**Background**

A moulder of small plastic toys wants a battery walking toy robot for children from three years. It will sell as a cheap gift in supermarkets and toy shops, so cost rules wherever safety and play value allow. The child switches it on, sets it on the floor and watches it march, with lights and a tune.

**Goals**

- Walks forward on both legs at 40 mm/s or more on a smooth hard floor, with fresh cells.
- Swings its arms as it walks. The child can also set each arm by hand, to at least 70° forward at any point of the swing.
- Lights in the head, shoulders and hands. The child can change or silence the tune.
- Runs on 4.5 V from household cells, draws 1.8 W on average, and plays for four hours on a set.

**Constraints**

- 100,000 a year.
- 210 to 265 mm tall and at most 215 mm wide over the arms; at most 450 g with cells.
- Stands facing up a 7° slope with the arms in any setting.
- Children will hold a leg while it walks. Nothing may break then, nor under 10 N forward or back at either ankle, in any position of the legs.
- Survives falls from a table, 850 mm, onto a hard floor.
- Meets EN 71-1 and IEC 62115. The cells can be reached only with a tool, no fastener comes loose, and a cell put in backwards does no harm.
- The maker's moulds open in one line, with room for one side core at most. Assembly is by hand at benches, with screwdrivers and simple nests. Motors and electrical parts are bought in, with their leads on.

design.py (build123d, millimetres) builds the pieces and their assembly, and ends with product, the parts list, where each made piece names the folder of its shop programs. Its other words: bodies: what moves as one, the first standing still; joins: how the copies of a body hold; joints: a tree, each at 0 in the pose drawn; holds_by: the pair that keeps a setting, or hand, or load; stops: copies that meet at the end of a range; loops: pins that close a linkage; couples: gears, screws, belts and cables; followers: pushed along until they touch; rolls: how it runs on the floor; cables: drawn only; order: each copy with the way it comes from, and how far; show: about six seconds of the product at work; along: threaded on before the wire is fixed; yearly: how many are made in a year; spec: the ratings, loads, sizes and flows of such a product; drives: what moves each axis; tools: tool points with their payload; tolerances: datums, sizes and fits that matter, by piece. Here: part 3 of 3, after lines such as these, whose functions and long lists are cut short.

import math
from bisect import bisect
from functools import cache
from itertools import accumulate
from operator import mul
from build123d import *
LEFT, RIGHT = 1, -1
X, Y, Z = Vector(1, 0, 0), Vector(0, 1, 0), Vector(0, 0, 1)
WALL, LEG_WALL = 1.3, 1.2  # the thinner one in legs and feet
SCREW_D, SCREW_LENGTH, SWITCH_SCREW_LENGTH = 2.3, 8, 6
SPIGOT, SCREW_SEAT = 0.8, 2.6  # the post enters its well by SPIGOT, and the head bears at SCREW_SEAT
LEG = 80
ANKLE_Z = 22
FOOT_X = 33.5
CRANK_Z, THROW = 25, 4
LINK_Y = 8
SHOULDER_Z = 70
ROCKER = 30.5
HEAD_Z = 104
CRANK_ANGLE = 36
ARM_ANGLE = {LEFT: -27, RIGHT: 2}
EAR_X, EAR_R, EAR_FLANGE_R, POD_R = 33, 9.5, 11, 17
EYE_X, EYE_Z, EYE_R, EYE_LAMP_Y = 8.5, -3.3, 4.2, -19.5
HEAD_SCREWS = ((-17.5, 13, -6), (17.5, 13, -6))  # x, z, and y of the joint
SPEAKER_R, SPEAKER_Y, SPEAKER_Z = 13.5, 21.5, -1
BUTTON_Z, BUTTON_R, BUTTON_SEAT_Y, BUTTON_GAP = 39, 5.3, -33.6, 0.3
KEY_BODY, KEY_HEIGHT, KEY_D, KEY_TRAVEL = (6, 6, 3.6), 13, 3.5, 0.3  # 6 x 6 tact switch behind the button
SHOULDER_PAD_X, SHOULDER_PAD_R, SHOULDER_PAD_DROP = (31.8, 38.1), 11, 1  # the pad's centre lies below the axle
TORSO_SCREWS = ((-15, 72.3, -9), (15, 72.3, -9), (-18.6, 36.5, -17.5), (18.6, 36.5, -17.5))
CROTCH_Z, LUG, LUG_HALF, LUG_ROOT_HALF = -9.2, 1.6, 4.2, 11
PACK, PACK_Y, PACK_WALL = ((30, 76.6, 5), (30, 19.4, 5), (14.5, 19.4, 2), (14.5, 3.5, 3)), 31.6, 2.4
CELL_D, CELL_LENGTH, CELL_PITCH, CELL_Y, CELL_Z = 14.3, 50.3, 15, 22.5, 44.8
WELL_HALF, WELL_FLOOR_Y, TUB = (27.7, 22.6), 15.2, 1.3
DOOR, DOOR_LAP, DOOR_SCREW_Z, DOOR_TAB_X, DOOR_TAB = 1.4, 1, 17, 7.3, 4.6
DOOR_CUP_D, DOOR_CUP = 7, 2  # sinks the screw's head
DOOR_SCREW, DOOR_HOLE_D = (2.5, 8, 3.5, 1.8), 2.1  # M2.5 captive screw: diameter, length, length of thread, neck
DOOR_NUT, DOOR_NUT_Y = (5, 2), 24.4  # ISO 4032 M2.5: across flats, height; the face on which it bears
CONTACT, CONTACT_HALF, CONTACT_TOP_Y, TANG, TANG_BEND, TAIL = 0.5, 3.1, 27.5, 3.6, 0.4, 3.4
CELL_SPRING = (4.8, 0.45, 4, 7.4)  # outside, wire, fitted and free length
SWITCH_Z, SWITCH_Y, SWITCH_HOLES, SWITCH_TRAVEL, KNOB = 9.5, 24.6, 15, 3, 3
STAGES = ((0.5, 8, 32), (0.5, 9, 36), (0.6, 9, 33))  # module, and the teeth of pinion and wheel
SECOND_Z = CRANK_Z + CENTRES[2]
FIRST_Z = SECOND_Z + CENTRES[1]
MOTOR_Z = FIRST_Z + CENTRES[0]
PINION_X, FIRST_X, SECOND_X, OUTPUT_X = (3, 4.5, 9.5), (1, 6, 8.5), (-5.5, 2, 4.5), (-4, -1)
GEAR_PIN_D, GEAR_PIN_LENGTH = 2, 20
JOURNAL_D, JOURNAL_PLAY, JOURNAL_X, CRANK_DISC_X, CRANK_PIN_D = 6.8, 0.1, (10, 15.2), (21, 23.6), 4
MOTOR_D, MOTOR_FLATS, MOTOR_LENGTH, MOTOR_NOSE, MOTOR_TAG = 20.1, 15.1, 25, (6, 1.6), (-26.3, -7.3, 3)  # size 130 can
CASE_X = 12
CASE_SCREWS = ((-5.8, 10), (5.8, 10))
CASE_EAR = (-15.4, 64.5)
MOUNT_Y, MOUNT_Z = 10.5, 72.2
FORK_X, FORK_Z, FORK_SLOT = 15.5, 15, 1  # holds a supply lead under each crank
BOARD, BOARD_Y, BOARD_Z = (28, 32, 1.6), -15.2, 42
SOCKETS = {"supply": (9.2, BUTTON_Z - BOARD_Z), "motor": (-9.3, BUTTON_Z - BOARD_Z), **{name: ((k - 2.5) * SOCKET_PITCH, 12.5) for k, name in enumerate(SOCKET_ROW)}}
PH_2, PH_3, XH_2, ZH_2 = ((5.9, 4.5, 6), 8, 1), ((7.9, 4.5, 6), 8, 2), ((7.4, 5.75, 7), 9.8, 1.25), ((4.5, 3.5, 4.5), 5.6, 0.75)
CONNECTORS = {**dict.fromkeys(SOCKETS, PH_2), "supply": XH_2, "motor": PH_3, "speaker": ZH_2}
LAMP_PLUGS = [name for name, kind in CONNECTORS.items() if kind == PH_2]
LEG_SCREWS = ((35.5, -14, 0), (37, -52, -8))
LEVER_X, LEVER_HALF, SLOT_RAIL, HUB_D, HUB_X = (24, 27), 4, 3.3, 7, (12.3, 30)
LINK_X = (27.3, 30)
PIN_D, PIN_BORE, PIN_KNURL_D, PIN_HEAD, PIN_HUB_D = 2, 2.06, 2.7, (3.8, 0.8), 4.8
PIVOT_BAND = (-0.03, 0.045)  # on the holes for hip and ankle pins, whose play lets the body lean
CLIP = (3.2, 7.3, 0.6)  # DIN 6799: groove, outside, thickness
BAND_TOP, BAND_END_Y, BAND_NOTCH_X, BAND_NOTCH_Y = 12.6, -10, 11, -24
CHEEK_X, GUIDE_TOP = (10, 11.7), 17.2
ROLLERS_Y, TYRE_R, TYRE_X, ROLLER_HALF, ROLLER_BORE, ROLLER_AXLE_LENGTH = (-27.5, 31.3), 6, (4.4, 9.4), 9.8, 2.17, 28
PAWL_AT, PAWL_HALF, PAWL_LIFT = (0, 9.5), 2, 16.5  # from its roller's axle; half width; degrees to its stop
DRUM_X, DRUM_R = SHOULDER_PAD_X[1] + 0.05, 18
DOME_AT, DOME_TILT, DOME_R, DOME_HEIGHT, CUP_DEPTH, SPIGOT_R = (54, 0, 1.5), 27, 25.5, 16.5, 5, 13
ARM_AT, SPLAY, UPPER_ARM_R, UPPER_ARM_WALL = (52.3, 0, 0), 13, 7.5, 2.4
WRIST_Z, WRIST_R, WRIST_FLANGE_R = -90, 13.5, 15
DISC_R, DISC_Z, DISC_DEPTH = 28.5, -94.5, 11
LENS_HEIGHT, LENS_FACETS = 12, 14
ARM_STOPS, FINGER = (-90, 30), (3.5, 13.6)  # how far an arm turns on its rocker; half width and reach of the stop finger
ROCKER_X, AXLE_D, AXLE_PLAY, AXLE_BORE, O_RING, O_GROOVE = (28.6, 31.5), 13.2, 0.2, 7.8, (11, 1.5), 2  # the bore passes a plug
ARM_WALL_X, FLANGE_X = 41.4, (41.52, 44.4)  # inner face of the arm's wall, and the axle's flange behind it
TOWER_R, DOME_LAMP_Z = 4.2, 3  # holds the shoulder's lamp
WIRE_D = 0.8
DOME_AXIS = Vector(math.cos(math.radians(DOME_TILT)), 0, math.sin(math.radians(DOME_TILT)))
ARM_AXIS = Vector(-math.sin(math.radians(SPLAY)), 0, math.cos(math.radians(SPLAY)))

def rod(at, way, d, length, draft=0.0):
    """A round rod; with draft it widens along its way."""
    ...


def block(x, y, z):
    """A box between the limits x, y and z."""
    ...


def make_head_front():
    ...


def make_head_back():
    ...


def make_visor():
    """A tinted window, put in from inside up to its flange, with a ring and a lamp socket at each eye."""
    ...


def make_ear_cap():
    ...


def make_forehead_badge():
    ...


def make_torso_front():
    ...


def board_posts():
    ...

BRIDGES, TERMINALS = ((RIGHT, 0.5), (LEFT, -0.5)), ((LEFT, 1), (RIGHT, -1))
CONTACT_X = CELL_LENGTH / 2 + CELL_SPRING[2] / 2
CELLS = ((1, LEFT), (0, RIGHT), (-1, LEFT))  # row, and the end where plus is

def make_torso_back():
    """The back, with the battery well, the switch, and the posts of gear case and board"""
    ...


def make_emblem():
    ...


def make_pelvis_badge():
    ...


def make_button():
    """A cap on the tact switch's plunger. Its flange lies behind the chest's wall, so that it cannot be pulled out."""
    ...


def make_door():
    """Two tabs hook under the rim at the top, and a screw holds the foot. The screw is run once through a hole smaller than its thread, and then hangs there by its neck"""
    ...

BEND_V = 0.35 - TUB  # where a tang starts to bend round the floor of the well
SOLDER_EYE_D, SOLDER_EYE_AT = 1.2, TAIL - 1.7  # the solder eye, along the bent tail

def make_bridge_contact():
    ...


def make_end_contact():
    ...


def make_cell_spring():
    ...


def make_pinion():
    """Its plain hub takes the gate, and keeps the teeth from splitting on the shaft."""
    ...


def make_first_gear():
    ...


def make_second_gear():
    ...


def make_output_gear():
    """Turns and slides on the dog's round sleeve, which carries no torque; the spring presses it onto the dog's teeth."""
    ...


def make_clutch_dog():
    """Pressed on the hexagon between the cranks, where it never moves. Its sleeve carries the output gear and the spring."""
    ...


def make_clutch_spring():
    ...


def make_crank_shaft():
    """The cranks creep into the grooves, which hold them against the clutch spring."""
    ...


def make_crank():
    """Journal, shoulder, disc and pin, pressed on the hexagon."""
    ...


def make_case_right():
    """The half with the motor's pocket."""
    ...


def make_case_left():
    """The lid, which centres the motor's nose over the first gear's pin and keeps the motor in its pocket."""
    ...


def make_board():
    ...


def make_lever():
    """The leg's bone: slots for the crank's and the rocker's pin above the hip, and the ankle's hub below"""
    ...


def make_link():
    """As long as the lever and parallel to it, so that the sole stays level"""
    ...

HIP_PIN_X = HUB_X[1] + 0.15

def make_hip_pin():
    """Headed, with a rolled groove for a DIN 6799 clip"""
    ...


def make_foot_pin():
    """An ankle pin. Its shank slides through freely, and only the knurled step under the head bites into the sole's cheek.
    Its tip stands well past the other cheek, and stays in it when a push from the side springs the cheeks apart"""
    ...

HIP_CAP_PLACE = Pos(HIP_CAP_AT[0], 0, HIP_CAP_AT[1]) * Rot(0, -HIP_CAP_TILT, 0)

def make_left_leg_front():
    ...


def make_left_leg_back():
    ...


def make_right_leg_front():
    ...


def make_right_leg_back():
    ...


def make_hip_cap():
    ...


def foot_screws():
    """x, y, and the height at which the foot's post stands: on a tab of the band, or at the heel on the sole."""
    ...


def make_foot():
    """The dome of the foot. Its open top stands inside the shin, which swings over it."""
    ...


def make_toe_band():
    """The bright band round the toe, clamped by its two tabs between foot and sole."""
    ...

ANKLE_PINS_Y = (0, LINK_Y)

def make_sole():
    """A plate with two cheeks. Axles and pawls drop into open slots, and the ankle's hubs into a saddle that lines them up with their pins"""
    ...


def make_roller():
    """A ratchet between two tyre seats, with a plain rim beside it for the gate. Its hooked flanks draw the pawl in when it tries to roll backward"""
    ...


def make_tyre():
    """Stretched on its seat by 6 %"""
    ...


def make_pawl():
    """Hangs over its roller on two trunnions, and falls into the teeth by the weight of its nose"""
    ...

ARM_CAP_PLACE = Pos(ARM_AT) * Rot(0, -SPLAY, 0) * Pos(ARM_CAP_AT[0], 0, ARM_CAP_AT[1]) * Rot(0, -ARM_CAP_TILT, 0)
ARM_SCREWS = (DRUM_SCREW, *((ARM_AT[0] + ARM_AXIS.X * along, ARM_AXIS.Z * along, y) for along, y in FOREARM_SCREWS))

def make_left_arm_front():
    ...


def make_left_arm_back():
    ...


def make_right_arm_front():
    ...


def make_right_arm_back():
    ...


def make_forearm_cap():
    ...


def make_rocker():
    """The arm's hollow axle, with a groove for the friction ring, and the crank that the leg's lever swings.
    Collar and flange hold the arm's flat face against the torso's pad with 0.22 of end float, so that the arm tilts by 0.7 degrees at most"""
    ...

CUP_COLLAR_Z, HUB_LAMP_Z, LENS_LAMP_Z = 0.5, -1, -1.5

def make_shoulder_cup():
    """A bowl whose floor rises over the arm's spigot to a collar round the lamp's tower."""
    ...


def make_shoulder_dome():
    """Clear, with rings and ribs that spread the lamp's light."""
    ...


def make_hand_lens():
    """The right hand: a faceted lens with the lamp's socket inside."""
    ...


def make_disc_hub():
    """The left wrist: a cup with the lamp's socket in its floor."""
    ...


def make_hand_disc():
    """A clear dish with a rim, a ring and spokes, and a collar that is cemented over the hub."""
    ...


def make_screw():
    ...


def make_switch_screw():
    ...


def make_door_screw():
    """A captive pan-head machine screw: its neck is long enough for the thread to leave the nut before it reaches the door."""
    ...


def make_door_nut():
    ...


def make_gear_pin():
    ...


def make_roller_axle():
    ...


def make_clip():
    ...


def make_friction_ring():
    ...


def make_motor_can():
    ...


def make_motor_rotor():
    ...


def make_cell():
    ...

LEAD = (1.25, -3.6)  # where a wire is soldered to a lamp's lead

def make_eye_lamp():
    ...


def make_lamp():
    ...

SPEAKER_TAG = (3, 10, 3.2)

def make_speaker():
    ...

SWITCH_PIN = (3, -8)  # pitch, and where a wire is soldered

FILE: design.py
@cache
def make_switch_body():
    """A panel slide switch, with the face of its flange at z = 0."""
    with BuildPart() as switch:
        add([block((-9.8, 9.8), (-2.8, 2.8), (-0.5, 0)), block((-5.1, 5.1), (-2.8, 2.8), (-5.5, -0.5))])
        add([block((k * SWITCH_PIN[0] - 0.25, k * SWITCH_PIN[0] + 0.25), (-0.75, 0.75), (SWITCH_PIN[1] - 0.5, -5.5)) for k in (-1, 0, 1)])
        with Locations((-SWITCH_HOLES / 2, 0, 0), (SWITCH_HOLES / 2, 0, 0)):
            Hole(1.25)
        x = (KNOB + SWITCH_TRAVEL) / 2
        add([block((-x, x), (-KNOB / 2 - 0.05, KNOB / 2 + 0.05), (-1, 0)), block((-x - 1, x + 1), (-2.05, 2.05), (-3.05, -0.95))], mode=Mode.SUBTRACT)
    return switch.part


@cache
def make_switch_slider():
    with BuildPart() as slider:
        add([block((-KNOB / 2, KNOB / 2), (-KNOB / 2, KNOB / 2), (-1, 8)), block((-KNOB / 2 - 1, KNOB / 2 + 1), (-2, 2), (-3, -1))])
    return slider.part


@cache
def make_key_body():
    """The tact switch, with its underside at z = 0."""
    with BuildPart() as key:
        Box(*KEY_BODY, align=(Align.CENTER, Align.CENTER, Align.MIN))
        add([rod((0, 0, 2), Z, KEY_D + 0.1, 2), rod((0, 0, 2 - KEY_TRAVEL), Z, KEY_D + 1.1, 1 + KEY_TRAVEL)], mode=Mode.SUBTRACT)
    return key.part


@cache
def make_key_plunger():
    with BuildPart() as plunger:
        add([rod((0, 0, 2), Z, KEY_D + 1, 1), rod((0, 0, 3), Z, KEY_D, KEY_HEIGHT - 3)])
    return plunger.part


def header(kind):
    (wide, deep, high), _, _ = kind
    with BuildPart() as socket:
        Box(wide, deep, high, align=(Align.CENTER, Align.CENTER, Align.MIN))
        add([block((0.5 - wide / 2, wide / 2 - 0.5), (0.5 - deep / 2, deep / 2 - 0.5), (1.2, high)), block((-0.6, 0.6), (0, deep), (2, high))], mode=Mode.SUBTRACT)
    return socket.part


def housing(kind):
    """A plug. Its rib enters the socket's slot, so it goes in one way only."""
    (wide, deep, high), top, _ = kind
    with BuildPart() as plug:
        add([block((0.49 - wide / 2, wide / 2 - 0.49), (0.49 - deep / 2, deep / 2 - 0.49), (1.2, high)), block((-0.55, 0.55), (0, deep / 2), (2.2, high))])
        add(block((-wide / 2, wide / 2), (-deep / 2, deep / 2), (high, top)))
    return plug.part


@cache
def make_socket():
    return header(PH_2)


@cache
def make_plug():
    return housing(PH_2)


def make_supply_socket():
    return header(XH_2)


def make_supply_plug():
    return housing(XH_2)


def make_motor_socket():
    return header(PH_3)


def make_motor_plug():
    return housing(PH_3)


def make_speaker_socket():
    return header(ZH_2)


def make_speaker_plug():
    return housing(ZH_2)


# Places

SIDES = {LEFT: "left", RIGHT: "right"}


def leg_angle(hand):
    """The lever points from the hip at its crank pin."""
    turn = math.radians(CRANK_ANGLE)
    return -math.degrees(math.atan2(hand * THROW * math.sin(turn), CRANK_Z + hand * THROW * math.cos(turn)))


def rocker_angle(leg):
    """The rocker's pin lies on the lever's centre line."""
    return leg - math.degrees(math.asin(SHOULDER_Z * math.sin(math.radians(leg)) / ROCKER))


SWING = math.degrees(math.asin(THROW / CRANK_Z))
RATIO = math.prod(large / small for _, small, large in STAGES)
TORSO = Pos(0, 0, ANKLE_Z + LEG * math.cos(math.radians(leg_angle(LEFT))))
HEAD = TORSO * Pos(0, 0, HEAD_Z)
GEAR_TURNS = accumulate((-large / small for _, small, large in STAGES[::-1]), mul, initial=-CRANK_ANGLE)
CRANK, SECOND_GEAR, FIRST_GEAR, ROTOR = (TORSO * Pos(0, 0, z) * Rot(turn, 0, 0) for z, turn in zip((CRANK_Z, SECOND_Z, FIRST_Z, MOTOR_Z), GEAR_TURNS))
FLIP = {LEFT: Rot(0, 0, 0), RIGHT: Rot(0, 0, 180)}
LEGS = {hand: TORSO * Rot(leg_angle(hand), 0, 0) for hand in SIDES}
LINKS = {hand: Pos(0, LINK_Y, 0) * LEGS[hand] for hand in SIDES}
FEET = {hand: Pos((LEGS[hand] * Pos(hand * FOOT_X, 0, -LEG)).position - Z * ANKLE_Z) for hand in SIDES}
ROCKERS = {hand: TORSO * Pos(0, 0, SHOULDER_Z) * Rot(rocker_angle(leg_angle(hand)), 0, 0) * FLIP[hand] for hand in SIDES}
ARMS = {hand: TORSO * Pos(0, 0, SHOULDER_Z) * Rot(ARM_ANGLE[hand], 0, 0) for hand in SIDES}
DOMES = {hand: ARMS[hand] * FLIP[hand] * Plane(DOME_AT, x_dir=Y * hand, z_dir=DOME_AXIS).location for hand in SIDES}
WRISTS = {hand: ARMS[hand] * FLIP[hand] * Plane(Vector(ARM_AT) + ARM_AXIS * WRIST_Z, x_dir=Y * hand, z_dir=ARM_AXIS).location for hand in SIDES}
ROLLERS = [FEET[hand] * Pos(0, y, TYRE_R) for hand in SIDES for y in ROLLERS_Y]
TO_BACK, TO_FRONT, TO_LEFT, TO_RIGHT, DOWN = Rot(-90, 0, 0), Rot(90, 0, 0), Rot(0, 90, 0), Rot(0, -90, 0), Rot(0, 180, 0) * Rot(0, 0, 180)
BOARD_AT = TORSO * Pos(0, BOARD_Y, BOARD_Z) * TO_FRONT
PLUGS = {name: BOARD_AT * Pos(u, v, BOARD[2]) for name, (u, v) in SOCKETS.items()}
KEY_AT = BOARD_AT * Pos(0, BUTTON_Z - BOARD_Z, BOARD[2])
SWITCH_AT = TORSO * Pos(0, SWITCH_Y, SWITCH_Z) * TO_BACK
SPEAKER_AT = HEAD * Pos(0, SPEAKER_Y, SPEAKER_Z) * TO_FRONT * Rot(0, 0, 180)
EYE_LAMPS = [HEAD * Pos(hand * EYE_X, EYE_LAMP_Y + 1, EYE_Z) * TO_FRONT * Rot(0, 0, 90) for hand in SIDES]
DOME_LAMPS = {hand: DOMES[hand] * Pos(0, 0, DOME_LAMP_Z) * Rot(0, 0, 90) for hand in SIDES}
HAND_LAMPS = {hand: WRISTS[hand] * Pos(0, 0, z + 1) * DOWN for hand, z in ((LEFT, HUB_LAMP_Z), (RIGHT, LENS_LAMP_Z))}


def contact_at(hand, row):
    return TORSO * Plane((hand * CONTACT_X, WELL_FLOOR_Y, CELL_Z + row * CELL_PITCH), x_dir=-Z * hand, z_dir=X * hand).location


def cell_at(row, plus, start):
    return TORSO * Pos(plus * (start - CONTACT_X), CELL_Y, CELL_Z + row * CELL_PITCH) * Rot(0, 90 * plus, 0)


def from_behind(frame, x, z, y=0.0):
    return frame * Pos(x, y + SCREW_SEAT, z) * TO_BACK


if __name__ == "__main__":
    screw = make_screw()
    assembly = Compound(children=[
        TORSO * make_torso_back(),  # Torso back-1
        TORSO * make_torso_front(),  # Torso front-1
        TORSO * make_emblem(),  # Chest emblem-1
        TORSO * make_pelvis_badge(),  # Pelvis badge-1
        TORSO * Pos(0, BUTTON_SEAT_Y, BUTTON_Z) * TO_FRONT * make_button(),  # Chest button-1
        *[from_behind(TORSO, x, z, y) * screw for x, z, y in (*TORSO_SCREWS, (0, CROTCH_Z, 0))],  # Torso screw
        TORSO * make_door(),  # Battery door-1
        TORSO * Pos(0, PACK_Y - DOOR_CUP, DOOR_SCREW_Z) * TO_BACK * make_door_screw(),  # Door screw-1
        TORSO * Pos(0, DOOR_NUT_Y, DOOR_SCREW_Z) * TO_FRONT * make_door_nut(),  # Door nut-1
        *[contact_at(*place) * make_bridge_contact() for place in BRIDGES],  # Bridge contact
        *[contact_at(*place) * make_end_contact() for place in TERMINALS],  # End contact
        *[cell_at(row, plus, 0) * make_cell_spring() for row, plus in CELLS],  # Cell spring
        *[cell_at(row, plus, CELL_SPRING[2]) * make_cell() for row, plus in CELLS],  # Cell
        SWITCH_AT * make_switch_body(),  # Switch body-1
        SWITCH_AT * Pos(-SWITCH_TRAVEL / 2, 0, 0) * make_switch_slider(),  # Switch slider-1
        *[SWITCH_AT * Pos(hand * SWITCH_HOLES / 2, 0, -0.5) * DOWN * make_switch_screw() for hand in SIDES],  # Switch screw
        HEAD * make_head_front(),  # Head front-1
        HEAD * make_head_back(),  # Head back-1
        HEAD * make_visor(),  # Visor-1
        HEAD * make_forehead_badge(),  # Forehead badge-1
        *[HEAD * FLIP[hand] * Pos(EAR_X, 0, 0) * TO_LEFT * make_ear_cap() for hand in SIDES],  # Ear cap
        *[place * make_eye_lamp() for place in EYE_LAMPS],  # Eye lamp
        SPEAKER_AT * make_speaker(),  # Speaker-1
        *[from_behind(HEAD, *place) * screw for place in HEAD_SCREWS],  # Head screw
        TORSO * make_case_right(),  # Gear case right-1
        TORSO * make_case_left(),  # Gear case left-1
        *[TORSO * Pos(SCREW_SEAT, y, z) * TO_LEFT * screw for y, z in (*CASE_SCREWS, CASE_EAR)],  # Case screw
        TORSO * Pos(0, MOUNT_Y - LUG, MOUNT_Z) * TO_FRONT * screw,  # Mounting screw-1
        TORSO * Pos(0, 0, MOTOR_Z) * make_motor_can(),  # Motor can-1
        ROTOR * make_motor_rotor(),  # Motor rotor-1
        ROTOR * make_pinion(),  # Pinion-1
        FIRST_GEAR * make_first_gear(),  # First gear-1
        SECOND_GEAR * make_second_gear(),  # Second gear-1
        *[TORSO * Pos(-GEAR_PIN_LENGTH / 2, 0, z) * TO_LEFT * make_gear_pin() for z in (FIRST_Z, SECOND_Z)],  # Gear pin
        CRANK * make_output_gear(),  # Output gear-1
        CRANK * make_clutch_dog(),  # Clutch dog-1
        CRANK * Pos(-JOURNAL_X[0], 0, 0) * TO_LEFT * make_clutch_spring(),  # Clutch spring-1
        CRANK * make_crank_shaft(),  # Crank shaft-1
        *[CRANK * turn * make_crank() for turn in (Rot(0, 0, 0), Rot(0, 180, 0))],  # Crank
        BOARD_AT * make_board(),  # Sound board-1
        *[TORSO * Pos(Vector(at) - Y * BOARD[2]) * TO_FRONT * screw for at in board_posts()],  # Board screw
        KEY_AT * make_key_body(),  # Tact switch body-1
        KEY_AT * make_key_plunger(),  # Tact switch plunger-1
        *[PLUGS[name] * make_socket() for name in LAMP_PLUGS],  # Socket
        *[PLUGS[name] * make_plug() for name in LAMP_PLUGS],  # Plug
        PLUGS["supply"] * make_supply_socket(),  # Supply socket-1
        PLUGS["supply"] * make_supply_plug(),  # Supply plug-1
        PLUGS["motor"] * make_motor_socket(),  # Motor socket-1
        PLUGS["motor"] * make_motor_plug(),  # Motor plug-1
        PLUGS["speaker"] * make_speaker_socket(),  # Speaker socket-1
        PLUGS["speaker"] * make_speaker_plug(),  # Speaker plug-1
        *[TORSO * Pos(HIP_PIN_X, y, 0) * TO_LEFT * make_hip_pin() for y in (0, LINK_Y)],  # Hip pin
        *[TORSO * Pos(-HIP_PIN_X - 0.025, y, 0) * TO_RIGHT * make_clip() for y in (0, LINK_Y)],  # Clip
        *[LEGS[hand] * FLIP[hand] * make_lever() for hand in SIDES],  # Leg lever
        *[LINKS[hand] * FLIP[hand] * make_link() for hand in SIDES],  # Levelling link
        LEGS[LEFT] * make_left_leg_front(),  # Left leg front-1
        LEGS[LEFT] * make_left_leg_back(),  # Left leg back-1
        LEGS[RIGHT] * make_right_leg_front(),  # Right leg front-1
        LEGS[RIGHT] * make_right_leg_back(),  # Right leg back-1
        *[LEGS[hand] * FLIP[hand] * HIP_CAP_PLACE * make_hip_cap() for hand in SIDES],  # Hip cap
        *[from_behind(LEGS[hand], hand * x, z, y) * screw for hand in SIDES for x, z, y in LEG_SCREWS],  # Leg screw
        *[FEET[hand] * make_foot() for hand in SIDES],  # Foot
        *[FEET[hand] * make_sole() for hand in SIDES],  # Sole
        *[FEET[hand] * make_toe_band() for hand in SIDES],  # Toe band
        *[FEET[hand] * Pos(x, y, BAND_TOP - 2 * LUG) * DOWN * screw for hand in SIDES for x, y, _ in foot_screws()],  # Foot screw
        *[FEET[hand] * Pos(CHEEK_X[1], y, ANKLE_Z) * TO_LEFT * make_foot_pin() for hand in SIDES for y in ANKLE_PINS_Y],  # Foot pin
        *[place * Pos(-ROLLER_AXLE_LENGTH / 2, 0, 0) * TO_LEFT * make_roller_axle() for place in ROLLERS],  # Roller axle

        *[place * make_roller() for place in ROLLERS],  # Roller
        *[place * Pos(x, 0, 0) * make_tyre() for place in ROLLERS for x in (TYRE_X[0], -TYRE_X[1])],  # Tyre
        *[place * Pos(0, *PAWL_AT) * make_pawl() for place in ROLLERS],  # Pawl
        *[ROCKERS[hand] * make_rocker() for hand in SIDES],  # Arm rocker
        *[ROCKERS[hand] * Pos((DRUM_X + ARM_WALL_X) / 2, 0, 0) * TO_LEFT * make_friction_ring() for hand in SIDES],  # Friction ring
        ARMS[LEFT] * make_left_arm_front(),  # Left arm front-1
        ARMS[LEFT] * make_left_arm_back(),  # Left arm back-1
        ARMS[RIGHT] * make_right_arm_front(),  # Right arm front-1
        ARMS[RIGHT] * make_right_arm_back(),  # Right arm back-1
        *[from_behind(ARMS[hand], hand * x, z, y) * screw for hand in SIDES for x, z, y in ARM_SCREWS],  # Arm screw
        *[ARMS[hand] * FLIP[hand] * ARM_CAP_PLACE * make_forearm_cap() for hand in SIDES],  # Forearm cap
        *[DOMES[hand] * make_shoulder_cup() for hand in SIDES],  # Shoulder cup
        *[DOMES[hand] * make_shoulder_dome() for hand in SIDES],  # Shoulder dome
        *[place * make_lamp() for place in (*DOME_LAMPS.values(), *HAND_LAMPS.values())],  # Lamp
        WRISTS[LEFT] * make_disc_hub(),  # Disc hub-1
        WRISTS[LEFT] * make_hand_disc(),  # Hand disc-1
        WRISTS[RIGHT] * make_hand_lens(),  # Hand lens-1
    ])


def point(frame, *at):
    return [round(v, 3) for v in (frame * Pos(*at)).position]


def way(frame, *along):
    return [round(v, 5) for v in (frame * Pos(Vector(*along).normalized())).position - frame.position]


def copies(name, *numbers):
    return [f"{name}-{k}" for k in numbers]


def made(name, material, finish, **more):
    return {name: {"folder": name.lower().replace(" ", "_"), "material": material, "finish": finish, **more}}


def hinge(name, on, moves, frame, *at, **more):
    return {"name": name, "type": "hinge", "on": on, "moves": moves, "at": point(frame, *at), "axis": [1, 0, 0], **more}


def put(names, along=None, travel=30, **more):
    return {"put": [names] if isinstance(names, str) else names, **({"from": list(along), "travel": travel} if along else {}), **more}


def pin_holes(*places):
    """Holes for hip or ankle pins, each by a point on its axis."""
    return {"features": [{"at": list(at), "size": list(PIVOT_BAND)} for at in places]}


def lead(colour, *stops, d=WIRE_D):
    """A wire through stops (body, frame, place, direction)."""
    return {"d": d, "finish": f"{colour} plastic", "through": [[on, point(frame, *at), way(frame, *along)] for on, frame, at, along in stops]}


def plugged(name, pole):
    _, top, pin = CONNECTORS[name]
    return "torso", PLUGS[name], (pole * pin, 0, top), (0, 0, 1)


def in_torso(*stops):
    return [("torso", TORSO, at, along) for at, along in stops]


def at_lamp(on, frame, pole, along):
    return on, frame, (pole * LEAD[0], 0, LEAD[1]), along


def head_leads(colour, p):
    """Eyes and speaker, up through the neck; p is the pole, 1 or -1."""
    neck = lambda x: in_torso(((x * 1.3 + p, -28, 58), (0, 0, 1)), ((x + p * 0.6, -21, 68.5), (0, 1, 1)), ((x + p * 0.6, -8, 72.5), (0, 1, 0.2)), ((x + p * 0.6, -1.5, 80), (0, 0, 1)), ((x + p * 0.6, -1.5, 88), (0, 0, 1)))
    return [
        lead(colour, plugged("eyes", p), *neck(-3), ("torso", HEAD, (-EYE_X + 1, -7, EYE_Z - 3 + p * LEAD[0]), (-0.3, -1, 1)), at_lamp("torso", EYE_LAMPS[1], p, (0, 0, 1))),
        lead(colour, at_lamp("torso", EYE_LAMPS[1], p, (0, -1, -1)), ("torso", HEAD, (0, -11, EYE_Z + p * LEAD[0]), (1, 0, 0)), at_lamp("torso", EYE_LAMPS[0], p, (0, -1, 1))),
        lead(colour, plugged("speaker", p), *neck(3), ("torso", HEAD, (1.5 + p * 2, 8, -10.5), (0, 1, 0)), ("torso", SPEAKER_AT, (-p * SPEAKER_TAG[0], *SPEAKER_TAG[1:]), (0, 0, -1))),
    ]


def arm_leads(colour, p, hand):
    """Each lamp has its own lead and plug. Both pass the hollow axle; the hand's hangs slack down the arm."""
    side, h = SIDES[hand], hand
    arm = f"{side} arm"
    inside = lambda x, y, z, along: (arm, ARMS[hand], (h * x, y, z), (h * along[0], 0, along[1]))
    down = lambda out, y, z: (arm, WRISTS[hand], (y + p * 0.6, h * -out, z - WRIST_Z), (0, 0, -1))

    def to_arm(name, k):
        u, v = SOCKETS[f"{side} {name}"]
        x, y, z = 21.5 + k * 0.6, -1.8 * (k < 0) + p * 0.45, 0.9 + k * 0.5
        return (plugged(f"{side} {name}", p), *in_torso(((u + p, -27.3, BOARD_Z + v + 2.5), (0, 0, 1)), (((u + h * x) / 2 + p * 0.6, -22, 61.5), (h * (k < 0), 1, 0.8)), ((h * x + p * 0.45, -9, SHOULDER_Z + z - 1), (0, 1, 0.3))),
                (f"{side} rocker", ROCKERS[hand], (ROCKER_X[0], h * y, z), (1, 0, 0)), (f"{side} rocker", ROCKERS[hand], (FLANGE_X[1] - 1, h * y, z - 2), (1, 0, 0)))

    return [
        lead(colour, *to_arm("shoulder", 1), (arm, DOME_LAMPS[hand], (p * LEAD[0], 0, LEAD[1] - 2.5), (0, 0, 1)), at_lamp(arm, DOME_LAMPS[hand], p, (0, 0, 1))),
        lead(colour, *to_arm("hand", -1), inside(52.2, -2 + p * 0.45, -11, (0.3, -1)), down(0, -1, -24), down(0, 0, -36), down(5.5, 0, -50), down(5.5, 0, -74), at_lamp(arm, HAND_LAMPS[hand], p, (0, 0, 1))),
    ]


def motor_lead(colour, p):
    x, y, z = MOTOR_TAG
    return lead(colour, plugged("motor", p), *in_torso(((-12.5 + p, -28, 42.5 + p), (-1, 0, 0.8)), ((-24.5, -21.5, 50 + p), (-0.6, 1, 0.7)), ((x, -12.5, MOTOR_Z + p * z - 1), (0, 1, 0.4)), ((x, y, MOTOR_Z + p * z), (0, 1, 0))), d=0.9)


def supply_leads():
    """Plus from the cells to the switch and on to the board; minus straight to the board."""
    eye = lambda place, along: ("torso", contact_at(*place), (0, BEND_V - TANG_BEND - CONTACT, -TANG_BEND - SOLDER_EYE_AT), along)
    pin = lambda k: ("torso", SWITCH_AT, (k * SWITCH_PIN[0], -0.75, SWITCH_PIN[1]), (0, 1, 0.2))
    return [
        lead("red", eye(TERMINALS[0], (0, -1, -1)), *in_torso(((18, 11.5, 56), (-1, 0, -1)), ((13.3, 10.5, 44), (0, 0, -1)), ((13.3, 10.5, 25), (0, 0, -1)), ((9, 15.5, 17), (-1, 0.3, -0.4))), pin(1), d=0.9),
        lead("red", plugged("supply", 1), *in_torso(((10.5, -29.4, 34), (0, 0, -1)), ((13, -20, 21.5), (0.2, 1, -0.8)), ((FORK_X - 1.8, -2, FORK_Z), (0, 1, 0)), ((FORK_X - 1.8, 2, FORK_Z), (0, 1, 0)), ((13.6, 10, 14.5), (-0.2, 1, 0)), ((5, 14.8, 15.5), (-1, 0.1, 0))), pin(0), d=0.9),
        lead("black", plugged("supply", -1), *in_torso(((7, -29.4, 32.5), (-0.6, 0, -1)), ((-10, -22, 23), (-1, 0.8, -0.6)), ((1.8 - FORK_X, -2, FORK_Z), (0, 1, 0)), ((1.8 - FORK_X, 2, FORK_Z), (0, 1, 0)), ((-16, 10, 20), (-0.6, 0.6, 1)), ((-21, 10.8, 27.8), (-1, 0, 0.7))), eye(TERMINALS[1], (0, 1, 1)), d=0.9),
    ]


def limb_bodies(hand, k):
    side, name = SIDES[hand], SIDES[hand].title()
    hand_pieces = ["Disc hub-1", "Hand disc-1"] if hand == LEFT else ["Hand lens-1"]
    return {
        f"{side} leg": [f"Leg lever-{k}", f"{name} leg front-1", f"{name} leg back-1", f"Hip cap-{k}", *copies("Leg screw", 2 * k - 1, 2 * k)],
        f"{side} link": [f"Levelling link-{k}"],
        f"{side} foot": [f"Foot-{k}", f"Sole-{k}", f"Toe band-{k}", *copies("Foot screw", *range(3 * k - 2, 3 * k + 1)), *copies("Foot pin", 2 * k - 1, 2 * k), *copies("Roller axle", 2 * k - 1, 2 * k)],
        f"{side} rocker": [f"Arm rocker-{k}", f"Friction ring-{k}"],
        f"{side} arm": [f"{name} arm front-1", f"{name} arm back-1", f"Forearm cap-{k}", f"Shoulder cup-{k}", f"Shoulder dome-{k}", *hand_pieces, *copies("Lamp", k, k + 2), *copies("Arm screw", *range(3 * k - 2, 3 * k + 1))],
    }


def arm_range(hand):
    return [stop - ARM_ANGLE[hand] + rocker_angle(leg_angle(hand)) for stop in ARM_STOPS]


def limb_joints(hand, k):
    side, leg = SIDES[hand], leg_angle(hand)
    hip, rocker = [-SWING - leg, SWING - leg], [rocker_angle(end) - rocker_angle(leg) for end in (SWING, -SWING)]
    return [
        hinge(f"{side} hip", "torso", f"{side} leg", TORSO, hand * sum(HUB_X) / 2, 0, 0, range=hip),
        hinge(f"{side} ankle", f"{side} leg", f"{side} foot", FEET[hand], 0, 0, ANKLE_Z, range=[-hip[1], -hip[0]]),
        hinge(f"{side} link", "torso", f"{side} link", LINKS[hand], hand * sum(LINK_X) / 2, 0, 0, range=hip),
        hinge(f"{side} shoulder", "torso", f"{side} rocker", ROCKERS[hand], sum(SHOULDER_PAD_X) / 2, 0, 0, range=rocker),
        hinge(f"{side} arm setting", f"{side} rocker", f"{side} arm", ROCKERS[hand], (DRUM_X + ARM_WALL_X) / 2, 0, 0, range=arm_range(hand), holds_by=[f"Friction ring-{k}", f"{side.title()} arm front-1"]),
    ]


def limb_loops(hand):
    side, along, x = SIDES[hand], way(LEGS[hand], 0, 0, 1), sum(LEVER_X) / 2
    return [
        {"between": [f"{side} leg", "crank"], "type": "slot", "at": point(CRANK, hand * x, 0, hand * THROW), "axis": [1, 0, 0], "along": along},
        {"between": [f"{side} leg", f"{side} rocker"], "type": "slot", "at": point(ROCKERS[hand], x, 0, -ROCKER), "axis": [1, 0, 0], "along": along},
        {"between": [f"{side} link", f"{side} foot"], "at": point(FEET[hand], 0, LINK_Y, ANKLE_Z), "axis": [1, 0, 0]},
    ]


def foot_steps(hand, k):
    """Rollers, pawls, lever and link are laid into the sole from above; the foot is threaded down over all, and closes the slots."""
    pair = (2 * k - 1, 2 * k)
    up = Vector(way(LEGS[hand], 0, 0, 1))
    return [
        *({"group": f"roller {r}", "steps": [put(f"Roller-{r}"), put(f"Tyre-{2 * r - 1}", X, 8), put(f"Tyre-{2 * r}", -X, 8), put(f"Roller axle-{r}", X)]} for r in pair),
        {"group": f"{SIDES[hand]} foot", "steps": [
            put(f"Sole-{k}"), *(put(f"@roller {r}", Z) for r in pair), put(copies("Pawl", *pair), Z),
            put(f"Leg lever-{k}", Z), put(f"Foot pin-{pair[0]}", X), put(f"Levelling link-{k}", up), put(f"Foot pin-{pair[1]}", X),
            put(f"Toe band-{k}", Z, 15), put(f"Foot-{k}", path=[[0, 0, 11], list(up * 34), [-hand * 12, 2, 0], list(up * 110)]),
            put(copies("Foot screw", *range(3 * k - 2, 3 * k + 1)), -Z, 20)]},
    ]


def leg_steps(hand, k):
    name, back = SIDES[hand].title(), Vector(way(LEGS[hand], 0, 1, 0))
    return [put(f"{name} leg front-1", -back, 50), put(f"{name} leg back-1", back, 50), put(copies("Leg screw", 2 * k - 1, 2 * k), back, 30), put(f"Hip cap-{k}", way(LEGS[hand] * FLIP[hand] * HIP_CAP_PLACE, 1, 0, 0), 10)]


def arm_steps(hand, k):
    side, name, back, out, up = SIDES[hand], SIDES[hand].title(), way(ARMS[hand], 0, 1, 0), Vector(way(DOMES[hand], 0, 0, 1)), Vector(way(WRISTS[hand], 0, 0, 1))
    return [
        {"group": f"{side} rocker", "steps": [put(f"Arm rocker-{k}"), put(f"Friction ring-{k}", in_place="opened")]},
        {"group": f"{side} hand", "steps": [put("Disc hub-1" if hand == LEFT else "Hand lens-1"), put(f"Lamp-{k + 2}", up, 15)]},
        {"group": f"{side} cup", "steps": [put(f"Shoulder cup-{k}"), put(f"Shoulder dome-{k}", out, 15)]},
        {"group": f"{side} arm", "steps": [
            put(f"{name} arm front-1"), put(f"@{side} rocker", back), put(f"@{side} hand", back), put(f"Lamp-{k}", back), put(f"{name} arm back-1", back),
            put(copies("Arm screw", *range(3 * k - 2, 3 * k + 1)), back), put(f"@{side} cup", out, 15),
            put(f"Forearm cap-{k}", way(ARMS[hand] * FLIP[hand] * ARM_CAP_PLACE, 1, 0, 0), 10)]},
    ]


def hang_arm(hand):
    """The rocker's pin goes into the lever with the arm leaning forward; the arm is then swung down into the back's half bearing."""
    return put(f"@{SIDES[hand]} arm", path=[[hand * 3.8, 0, 0], [0, -60, 0]], turn={"at": point(ROCKERS[hand], 0, 0, -ROCKER), "axis": [1, 0, 0], "angle": 40})


WHITE, BLUE, CLEAR_BLUE, CLEAR_RED, NATURAL = "#f7f7f5 plastic", "#45c6e8 plastic", "#84d2f0 clear plastic", "#a8121f clear plastic", "#ece6d2 plastic"
LIMBS = ((LEFT, 1), (RIGHT, 2))
SOCKET_COPIES = ["Supply socket-1", "Motor socket-1", "Speaker socket-1", *copies("Socket", *range(1, len(LAMP_PLUGS) + 1))]
PLUG_COPIES = ["Supply plug-1", "Motor plug-1", "Speaker plug-1", *copies("Plug", *range(1, len(LAMP_PLUGS) + 1))]
WHEELS = ("left toe", "left heel", "right toe", "right heel")
MOTOR = "brushed DC motor, size 130, knurled shaft, 4.5 V 0.25 A, 3400 rpm"
SWITCH = "panel slide switch, holes 15 mm apart, 1 A"
KEY = "tact switch 6 x 6 x 13, 1.6 N, 50 mA"
# The clutch: 8.8 N of spring at the crests of 35 degree ramps, less the drag of the gear on its sleeve and in its mesh, slips at 45 N mm greased and at 54 N mm dry.
MOTOR_RPM, MOTOR_TORQUE, SLIP_TORQUE, EFFICIENCY = 3400, 0.00075, 0.0013, 0.6  # N m at the motor: running, and when the clutch slips

product = {
    "name": "Battery walking toy robot",
    "yearly": 100000,
    "pieces": {
        **{k: v for name in ("Torso back", "Torso front", "Battery door", "Head front", "Head back", "Left arm front", "Left arm back", "Right arm front", "Right arm back", "Left leg front", "Left leg back", "Right leg front", "Right leg back", "Foot", "Sole") for k, v in made(name, "ABS", WHITE).items()},
        **{k: v for name in ("Chest emblem", "Pelvis badge", "Chest button", "Forehead badge", "Hip cap", "Forearm cap", "Shoulder cup", "Disc hub") for k, v in made(name, "ABS", BLUE).items()},
        **made("Visor", "PC", CLEAR_RED), **made("Ear cap", "PC", CLEAR_RED), **made("Hand lens", "PC", "clear"),
        # Domes and disc are of the clear grade of ABS, which takes the same cement as cups and hub
        **made("Shoulder dome", "ABS", CLEAR_BLUE), **made("Hand disc", "ABS", CLEAR_BLUE), **made("Toe band", "ABS", "chrome"),
        **made("Gear case right", "ABS", "black plastic"), **made("Gear case left", "ABS", "black plastic"),
        **{k: v for name in ("Pinion", "Second gear", "Clutch dog", "Crank", "Leg lever", "Levelling link", "Arm rocker", "Roller") for k, v in made(name, "acetal (POM)", NATURAL).items()},
        **{k: v for name in ("First gear", "Output gear", "Pawl") for k, v in made(name, "PA6", NATURAL).items()},
        **made("Tyre", "TPE", "dark grey plastic"),
        **made("Crank shaft", "free-cutting steel 11SMnPb30", "zinc steel"), **made("Hip pin", "cold-heading steel C10C", "zinc steel"), **made("Foot pin", "cold-heading steel C10C", "zinc steel"),
        **made("Bridge contact", "brass C260", "nickel", set=True), **made("End contact", "brass C260", "nickel", set=True),
        **made("Cell spring", "spring steel", "nickel"), **made("Clutch spring", "spring steel", "steel"),
        **made("Sound board", "FR4", "green"),
        **{f"{use} screw": {"bought": f"TAPPING {SCREW_D}x{SCREW_LENGTH}"} for use in ("Torso", "Head", "Case", "Mounting", "Board", "Leg", "Foot", "Arm")},
        "Switch screw": {"bought": f"TAPPING {SCREW_D}x{SWITCH_SCREW_LENGTH}"},
        "Door screw": {"bought": f"captive pan head screw M{DOOR_SCREW[0]}x{DOOR_SCREW[1]}, cross recess, necked", "material": "steel", "finish": "zinc steel", "grams": 0.4,
                       "threads": [{"male": True, "d": DOOR_SCREW[0], "pitch": 0.45, "from": [0, 0, DOOR_SCREW[2] - DOOR_SCREW[1]], "to": [0, 0, -DOOR_SCREW[1]]}]},
        "Door nut": {"bought": f"ISO4032 M{DOOR_SCREW[0]}"},
        "Roller axle": {"bought": f"ISO2338 {PIN_D}x{ROLLER_AXLE_LENGTH}"},
        "Gear pin": {"bought": f"ISO2338 {GEAR_PIN_D}x{GEAR_PIN_LENGTH}"},
        "Clip": {"bought": f"DIN6799 {CLIP[0]}"},
        "Friction ring": {"bought": f"ORING {O_RING[0]}x{O_RING[1]}"},
        "Cell": {"bought": "CELL AA", "grams": 23},
        # Eye lamps are red
        "Eye lamp": {"bought": "LED 3"},
        "Lamp": {"bought": "LED 5 mm, self-flashing in seven colours, 3 V 20 mA, on sleeved leads", "material": "acrylic", "finish": "clear", "grams": 0.3},
        # The armature's mass is counted with the can
        "Motor can": {"bought": MOTOR, "material": "steel", "finish": "zinc steel", "grams": 16},
        "Motor rotor": {"bought": MOTOR, "material": "steel", "finish": "steel", "grams": 0.9},
        "Speaker": {"bought": "speaker 27 mm, 16 ohm 0.25 W", "material": "ABS", "finish": "black plastic", "grams": 5},
        "Switch body": {"bought": SWITCH, "material": "steel", "finish": "zinc steel", "grams": 1},
        "Switch slider": {"bought": SWITCH, "material": "PA6", "finish": "black plastic", "grams": 0.2},
        "Tact switch body": {"bought": KEY, "material": "PA6", "finish": "black plastic", "grams": 0.3},
        "Tact switch plunger": {"bought": KEY, "material": "PA6", "finish": "black plastic", "grams": 0.1},
        "Socket": {"bought": "JST B2B-PH-K header, 2 A", "material": "PA6", "finish": "white plastic", "grams": 0.15},
        "Plug": {"bought": "JST PHR-2 plug, 2 A", "material": "PA6", "finish": "white plastic", "grams": 0.1},
        "Supply socket": {"bought": "JST B2B-XH-A header, 3 A", "material": "PA6", "finish": "white plastic", "grams": 0.25},
        "Supply plug": {"bought": "JST XHP-2 plug, 3 A", "material": "PA6", "finish": "white plastic", "grams": 0.2},
        # The motor's middle way is empty, so that a two-way plug forced in closes no circuit
        "Motor socket": {"bought": "JST B3B-PH-K header, 2 A", "material": "PA6", "finish": "white plastic", "grams": 0.2},
        "Motor plug": {"bought": "JST PHR-3 plug, 2 A", "material": "PA6", "finish": "white plastic", "grams": 0.15},
        "Speaker socket": {"bought": "JST B2B-ZR header, 1 A", "material": "PA6", "finish": "white plastic", "grams": 0.07},
        "Speaker plug": {"bought": "JST ZHR-2 plug, 1 A", "material": "PA6", "finish": "white plastic", "grams": 0.05},
    },
    "bodies": {
        "torso": ["Torso back-1"],
        "rotor": ["Motor rotor-1", "Pinion-1"],
        "first gear": ["First gear-1"],
        "second gear": ["Second gear-1"],
        # Output gear, dog and spring turn with the shaft up to 45 N mm, and the gear slips on the dog above that; the slip is no joint
        "crank": ["Crank shaft-1", "Crank-1", "Crank-2", "Output gear-1", "Clutch dog-1", "Clutch spring-1"],
        "slider": ["Switch slider-1"],
        "button": ["Tact switch plunger-1", "Chest button-1"],
        **limb_bodies(LEFT, 1), **limb_bodies(RIGHT, 2),
        **{f"{name} roller": [f"Roller-{k}", *copies("Tyre", 2 * k - 1, 2 * k)] for k, name in enumerate(WHEELS, 1)},
        **{f"{name} pawl": [f"Pawl-{k}"] for k, name in enumerate(WHEELS, 1)},
    },
    "joins": [
        *([trim, "Torso front-1", "glue"] for trim in ("Chest emblem-1", "Pelvis badge-1")),
        ["Chest button-1", "Tact switch plunger-1", "press"], ["Tact switch body-1", "Sound board-1", "solder"], ["Door nut-1", "Torso back-1", "press"],
        ["Visor-1", "Head front-1", "glue"], ["Forehead badge-1", "Head front-1", "glue"], ["Speaker-1", "Head back-1", "glue"],
        *([lamp_copy, "Visor-1", "glue"] for lamp_copy in copies("Eye lamp", 1, 2)),
        *([plate, "Torso back-1", "stake"] for plate in copies("Bridge contact", 1, 2) + copies("End contact", 1, 2)),
        *([f"Cell spring-{k}", plate, "solder"] for k, plate in enumerate(("Bridge contact-1", "Bridge contact-2", "End contact-2"), 1)),
        *([socket, "Sound board-1", "solder"] for socket in SOCKET_COPIES),
        # The plugs hold by their friction lock and pull out by hand
        *([plug, socket, "press"] for plug, socket in zip(PLUG_COPIES, SOCKET_COPIES)),
        ["Pinion-1", "Motor rotor-1", "press"], ["Crank-1", "Crank shaft-1", "press"], ["Crank-2", "Crank shaft-1", "press"], ["Clutch dog-1", "Crank shaft-1", "press"],
        *([f"Foot pin-{k}", f"Sole-{(k + 1) // 2}", "press"] for k in range(1, 5)),
        *([f"Tyre-{k}", f"Roller-{(k + 1) // 2}", "press"] for k in range(1, 9)),
        *([f"Hip cap-{k}", f"{SIDES[hand].title()} leg front-1", "glue"] for hand, k in LIMBS),
        *([f"{trim}-{k}", f"{SIDES[hand].title()} arm front-1", "glue"] for hand, k in LIMBS for trim in ("Forearm cap", "Shoulder cup")),
        *([f"Shoulder cup-{k}", f"{SIDES[hand].title()} arm back-1", "glue"] for hand, k in LIMBS),
        *([f"Shoulder dome-{k}", f"Shoulder cup-{k}", "glue"] for k in (1, 2)),
        *([f"Lamp-{k}", holder, "glue"] for k, holder in enumerate(("Left arm front-1", "Right arm front-1", "Disc hub-1", "Hand lens-1"), 1)),
        ["Hand disc-1", "Disc hub-1", "glue"],
    ],
    "joints": [
        hinge("crank", "torso", "crank", TORSO, 0, 0, CRANK_Z),
        hinge("second gear", "torso", "second gear", TORSO, 0, 0, SECOND_Z),
        hinge("first gear", "torso", "first gear", TORSO, FIRST_X[1], 0, FIRST_Z),
        hinge("rotor", "torso", "rotor", TORSO, 0, 0, MOTOR_Z),
        *limb_joints(LEFT, 1), *limb_joints(RIGHT, 2),
        *(hinge(f"{name} roller", f"{name.split()[0]} foot", f"{name} roller", place, 0, 0, 0) for name, place in zip(WHEELS, ROLLERS)),
        *(hinge(f"{name} pawl", f"{name.split()[0]} foot", f"{name} pawl", place, 0, *PAWL_AT, range=[-PAWL_LIFT, 2]) for name, place in zip(WHEELS, ROLLERS)),
        {"name": "switch", "type": "slide", "on": "torso", "moves": "slider", "at": point(SWITCH_AT, 0, 0, -2), "axis": [1, 0, 0], "range": [0, SWITCH_TRAVEL], "holds_by": ["Switch slider-1", "Switch body-1"]},
        {"name": "button", "type": "slide", "on": "torso", "moves": "button", "at": point(KEY_AT, 0, 0, KEY_BODY[2]), "axis": [0, 1, 0], "range": [0, KEY_TRAVEL], "holds_by": ["Tact switch plunger-1", "Tact switch body-1"]},
    ],
    "stops": [
        *({"joint": "button", "at": at, "between": ["Tact switch plunger-1", "Tact switch body-1"]} for at in (0, KEY_TRAVEL)),
        *({"joint": "switch", "at": at, "between": ["Switch slider-1", "Switch body-1"]} for at in (0, SWITCH_TRAVEL)),
        *({"joint": f"{SIDES[hand]} arm setting", "at": at, "between": [f"{SIDES[hand].title()} arm {half}-1", f"Arm rocker-{k}"]} for hand, k in LIMBS for at, half in zip(arm_range(hand), ("back", "front"))),
        *({"joint": f"{name} pawl", "at": -PAWL_LIFT, "between": [f"Pawl-{k}", f"Sole-{(k + 1) // 2}"]} for k, name in enumerate(WHEELS, 1)),
    ],
    "loops": [*limb_loops(LEFT), *limb_loops(RIGHT)],
    "couples": [
        {"follows": "second gear", "drive": "crank", "ratio": -STAGES[2][2] / STAGES[2][1], "between": ["Second gear-1", "Output gear-1"]},
        {"follows": "first gear", "drive": "second gear", "ratio": -STAGES[1][2] / STAGES[1][1], "between": ["First gear-1", "Second gear-1"]},
        {"follows": "rotor", "drive": "first gear", "ratio": -STAGES[0][2] / STAGES[0][1], "between": ["Pinion-1", "First gear-1"]},
    ],
    "followers": [{"joint": f"{name} pawl", "between": [f"Pawl-{k}", f"Roller-{k}"], "toward": 1} for k, name in enumerate(WHEELS, 1)],
    "rolls": {"along": [0, -1, 0], "wheels": [[f"{name} roller", f"Tyre-{2 * k}"] for k, name in enumerate(WHEELS, 1)]},
    "drives": [{"joint": "crank", "by": ["Motor can-1", "Motor rotor-1"], "rated": round(MOTOR_TORQUE * RATIO * EFFICIENCY, 3), "peak": round(SLIP_TORQUE * RATIO * EFFICIENCY, 3), "speed": round(MOTOR_RPM * 6 / RATIO)}],
    # The hands carry nothing; they are the lamps' lenses
    "tools": [{"on": "Hand disc-1", "at": point(WRISTS[LEFT], 0, 0, DISC_Z - WRIST_Z - DISC_DEPTH), "payload_kg": 0}, {"on": "Hand lens-1", "at": point(WRISTS[RIGHT], 0, 0, -LENS_HEIGHT), "payload_kg": 0}],
    # One rail: 4.5 V from three AA cells, 0.45 A running and 1 A as the motor starts, through the slide switch (the only stop) and the board's 1.1 A resettable fuse. A reversed cell makes no contact.
    # Motor: plug "motor", 0.25 A running and 0.75 A stalled, behind a resettable fuse of its own that holds 0.3 A and trips at 0.6 A.
    # Speaker: plug "speaker", the voice chip's transistor and 22 ohm in series, 0.2 W at most. Chest button: the tact switch on the board, which steps the chip through its tunes and silence.
    # Supply (XH), motor (three-way PH) and speaker (ZH) each have a plug of their own kind; the five lamp plugs (two-way PH) all have ground on pin 1 and a resistor on pin 2.
    # Eye lamps: plug "eyes", one resistor for the red pair. Shoulder and hand lamps: a plug and a 68 ohm resistor each, 20 mA on new cells and 7 mA at 1.1 V a cell. There are no sensors, brakes or encoders.
    "cables": [
        *supply_leads(),
        *(wire for colour, p in (("red", 1), ("black", -1)) for wire in (motor_lead(colour, p), *head_leads(colour, p), *arm_leads(colour, p, LEFT), *arm_leads(colour, p, RIGHT))),
    ],
    "order": [
        {"group": "motor", "steps": [put(["Motor can-1", "Motor rotor-1"]), put("Pinion-1", X, 10)]},
        {"group": "crank shaft", "steps": [put("Crank-2"), put("Crank shaft-1", X, 15)]},
        {"group": "clutch", "steps": [put("Clutch dog-1"), put("Output gear-1", -X, 12), put("Clutch spring-1", -X, 12)]},
        {"group": "board", "steps": [put("Sound board-1"), put(SOCKET_COPIES, -Y, 10), put(["Tact switch body-1", "Tact switch plunger-1"], -Y, 10)]},
        {"group": "gearbox", "steps": [
            put("Gear case right-1"), put("@motor", X), put(copies("Gear pin", 1, 2), X, 15), put("@crank shaft", -X, 45), put("@clutch", X, 35),
            put("Second gear-1", X), put("First gear-1", X), put("Gear case left-1", X), put(copies("Case screw", 1, 2, 3), X), put("Crank-1", X, 15)]},
        *foot_steps(LEFT, 1), *foot_steps(RIGHT, 2), *arm_steps(LEFT, 1), *arm_steps(RIGHT, 2),
        {"group": "visor", "steps": [put("Visor-1"), put(copies("Eye lamp", 1, 2), Y, 10)]},
        {"group": "back of head", "steps": [put("Head back-1"), put("Speaker-1", -Y)]},
        {"group": "head", "steps": [put("Head front-1"), put("Forehead badge-1", -Y, 15), put("@visor", Y), put(copies("Ear cap", 1, 2), Y, 15), put("@back of head", Y), put(copies("Head screw", 1, 2), Y)]},
        *({"group": f"contact {k}", "steps": [put(plate), put(f"Cell spring-{k}", X * plus, 8)]} for k, (plate, (_, plus)) in enumerate(zip(("Bridge contact-1", "Bridge contact-2", "End contact-2"), CELLS), 1)),
        {"group": "back", "steps": [put("Torso back-1"), put("Door nut-1", -Y, 40), put("End contact-1", Y), *(put(f"@contact {k}", Y) for k in (1, 2, 3)), put(["Switch body-1", "Switch slider-1"], -Y, 40), put(copies("Switch screw", 1, 2), -Y, 40)]},
        {"group": "front", "steps": [put("Torso front-1"), put(["Chest emblem-1", "Pelvis badge-1"], -Y, 15)]},
        # The hip pins carry the left leg before the right one is threaded on their ends
        {"group": "mechanism", "steps": [
            put("@gearbox"), put("@left foot", X, 15), put(copies("Hip pin", 1, 2), X, 70), put("@right foot", -X, 25), put(copies("Clip", 1, 2), -Z, 8),
            *leg_steps(LEFT, 1), *leg_steps(RIGHT, 2)]},
        # The back lies in a nest and takes all else from above; collars and flanges keep arms and head from tipping out of their half bearings.
        # Lamps, speaker, motor and switch come with their leads and plugs on, and only the two end contacts are soldered, in the open back; the leads have no steps of their own
        put("@back"), put("@mechanism", -Y, 60), put("Mounting screw-1", -Y, 40), put("@board", -Y), put(copies("Board screw", 1, 2), -Y),
        hang_arm(LEFT), hang_arm(RIGHT), put("@head", -Y, 50), put(PLUG_COPIES, -Y, 10), put("Chest button-1", -Y, 10), put("@front", -Y, 50), put(copies("Torso screw", 1, 2, 3, 4, 5), Y, 55),
        put("Hand disc-1", way(WRISTS[LEFT], 0, 0, -1), 15),
        put(copies("Cell", 1, 2, 3), Y, 20), put("Battery door-1", path=[[0, 0.4, -2.6], [0, 15, 0]], turn={"at": point(TORSO, 0, PACK_Y - PACK_WALL, CELL_Z + WELL_HALF[1] + TUB), "axis": [1, 0, 0], "angle": 8}), put("Door screw-1", Y, 15),
    ],
    "show": [
        {"move": {"switch": SWITCH_TRAVEL}, "seconds": 0.4},
        {"light": True, "seconds": 0.3},
        {"move": {"button": KEY_TRAVEL}, "seconds": 0.15},
        {"move": {"button": 0}, "seconds": 0.15},
        {"move": {"crank": 1080, "roll": 153}, "seconds": 3, "steady": True},
        {"move": {"left arm setting": -45, "right arm setting": -75}, "seconds": 0.8},
        {"move": {"crank": 1800, "roll": 255}, "seconds": 2, "steady": True},
    ],
    "tolerances": {
        "Leg lever": pin_holes((sum(LEVER_X) / 2, 0, 0), (sum(LEVER_X) / 2, 0, -LEG)),
        "Levelling link": pin_holes((sum(LINK_X) / 2, 0, 0), (sum(LINK_X) / 2, 0, -LEG)),
        "Sole": pin_holes(*((-sum(CHEEK_X) / 2, y, ANKLE_Z) for y in ANKLE_PINS_Y)),
        **{f"Gear case {side}": pin_holes(*((hand * (CASE_X - WALL), y, 0) for y in (0, LINK_Y))) for hand, side in SIDES.items()},
    },
    "spec": {"grams": 350, "volts": 4.5, "watts": 1.8, "run_hours": 4, "size": [194, None, 239]},
}
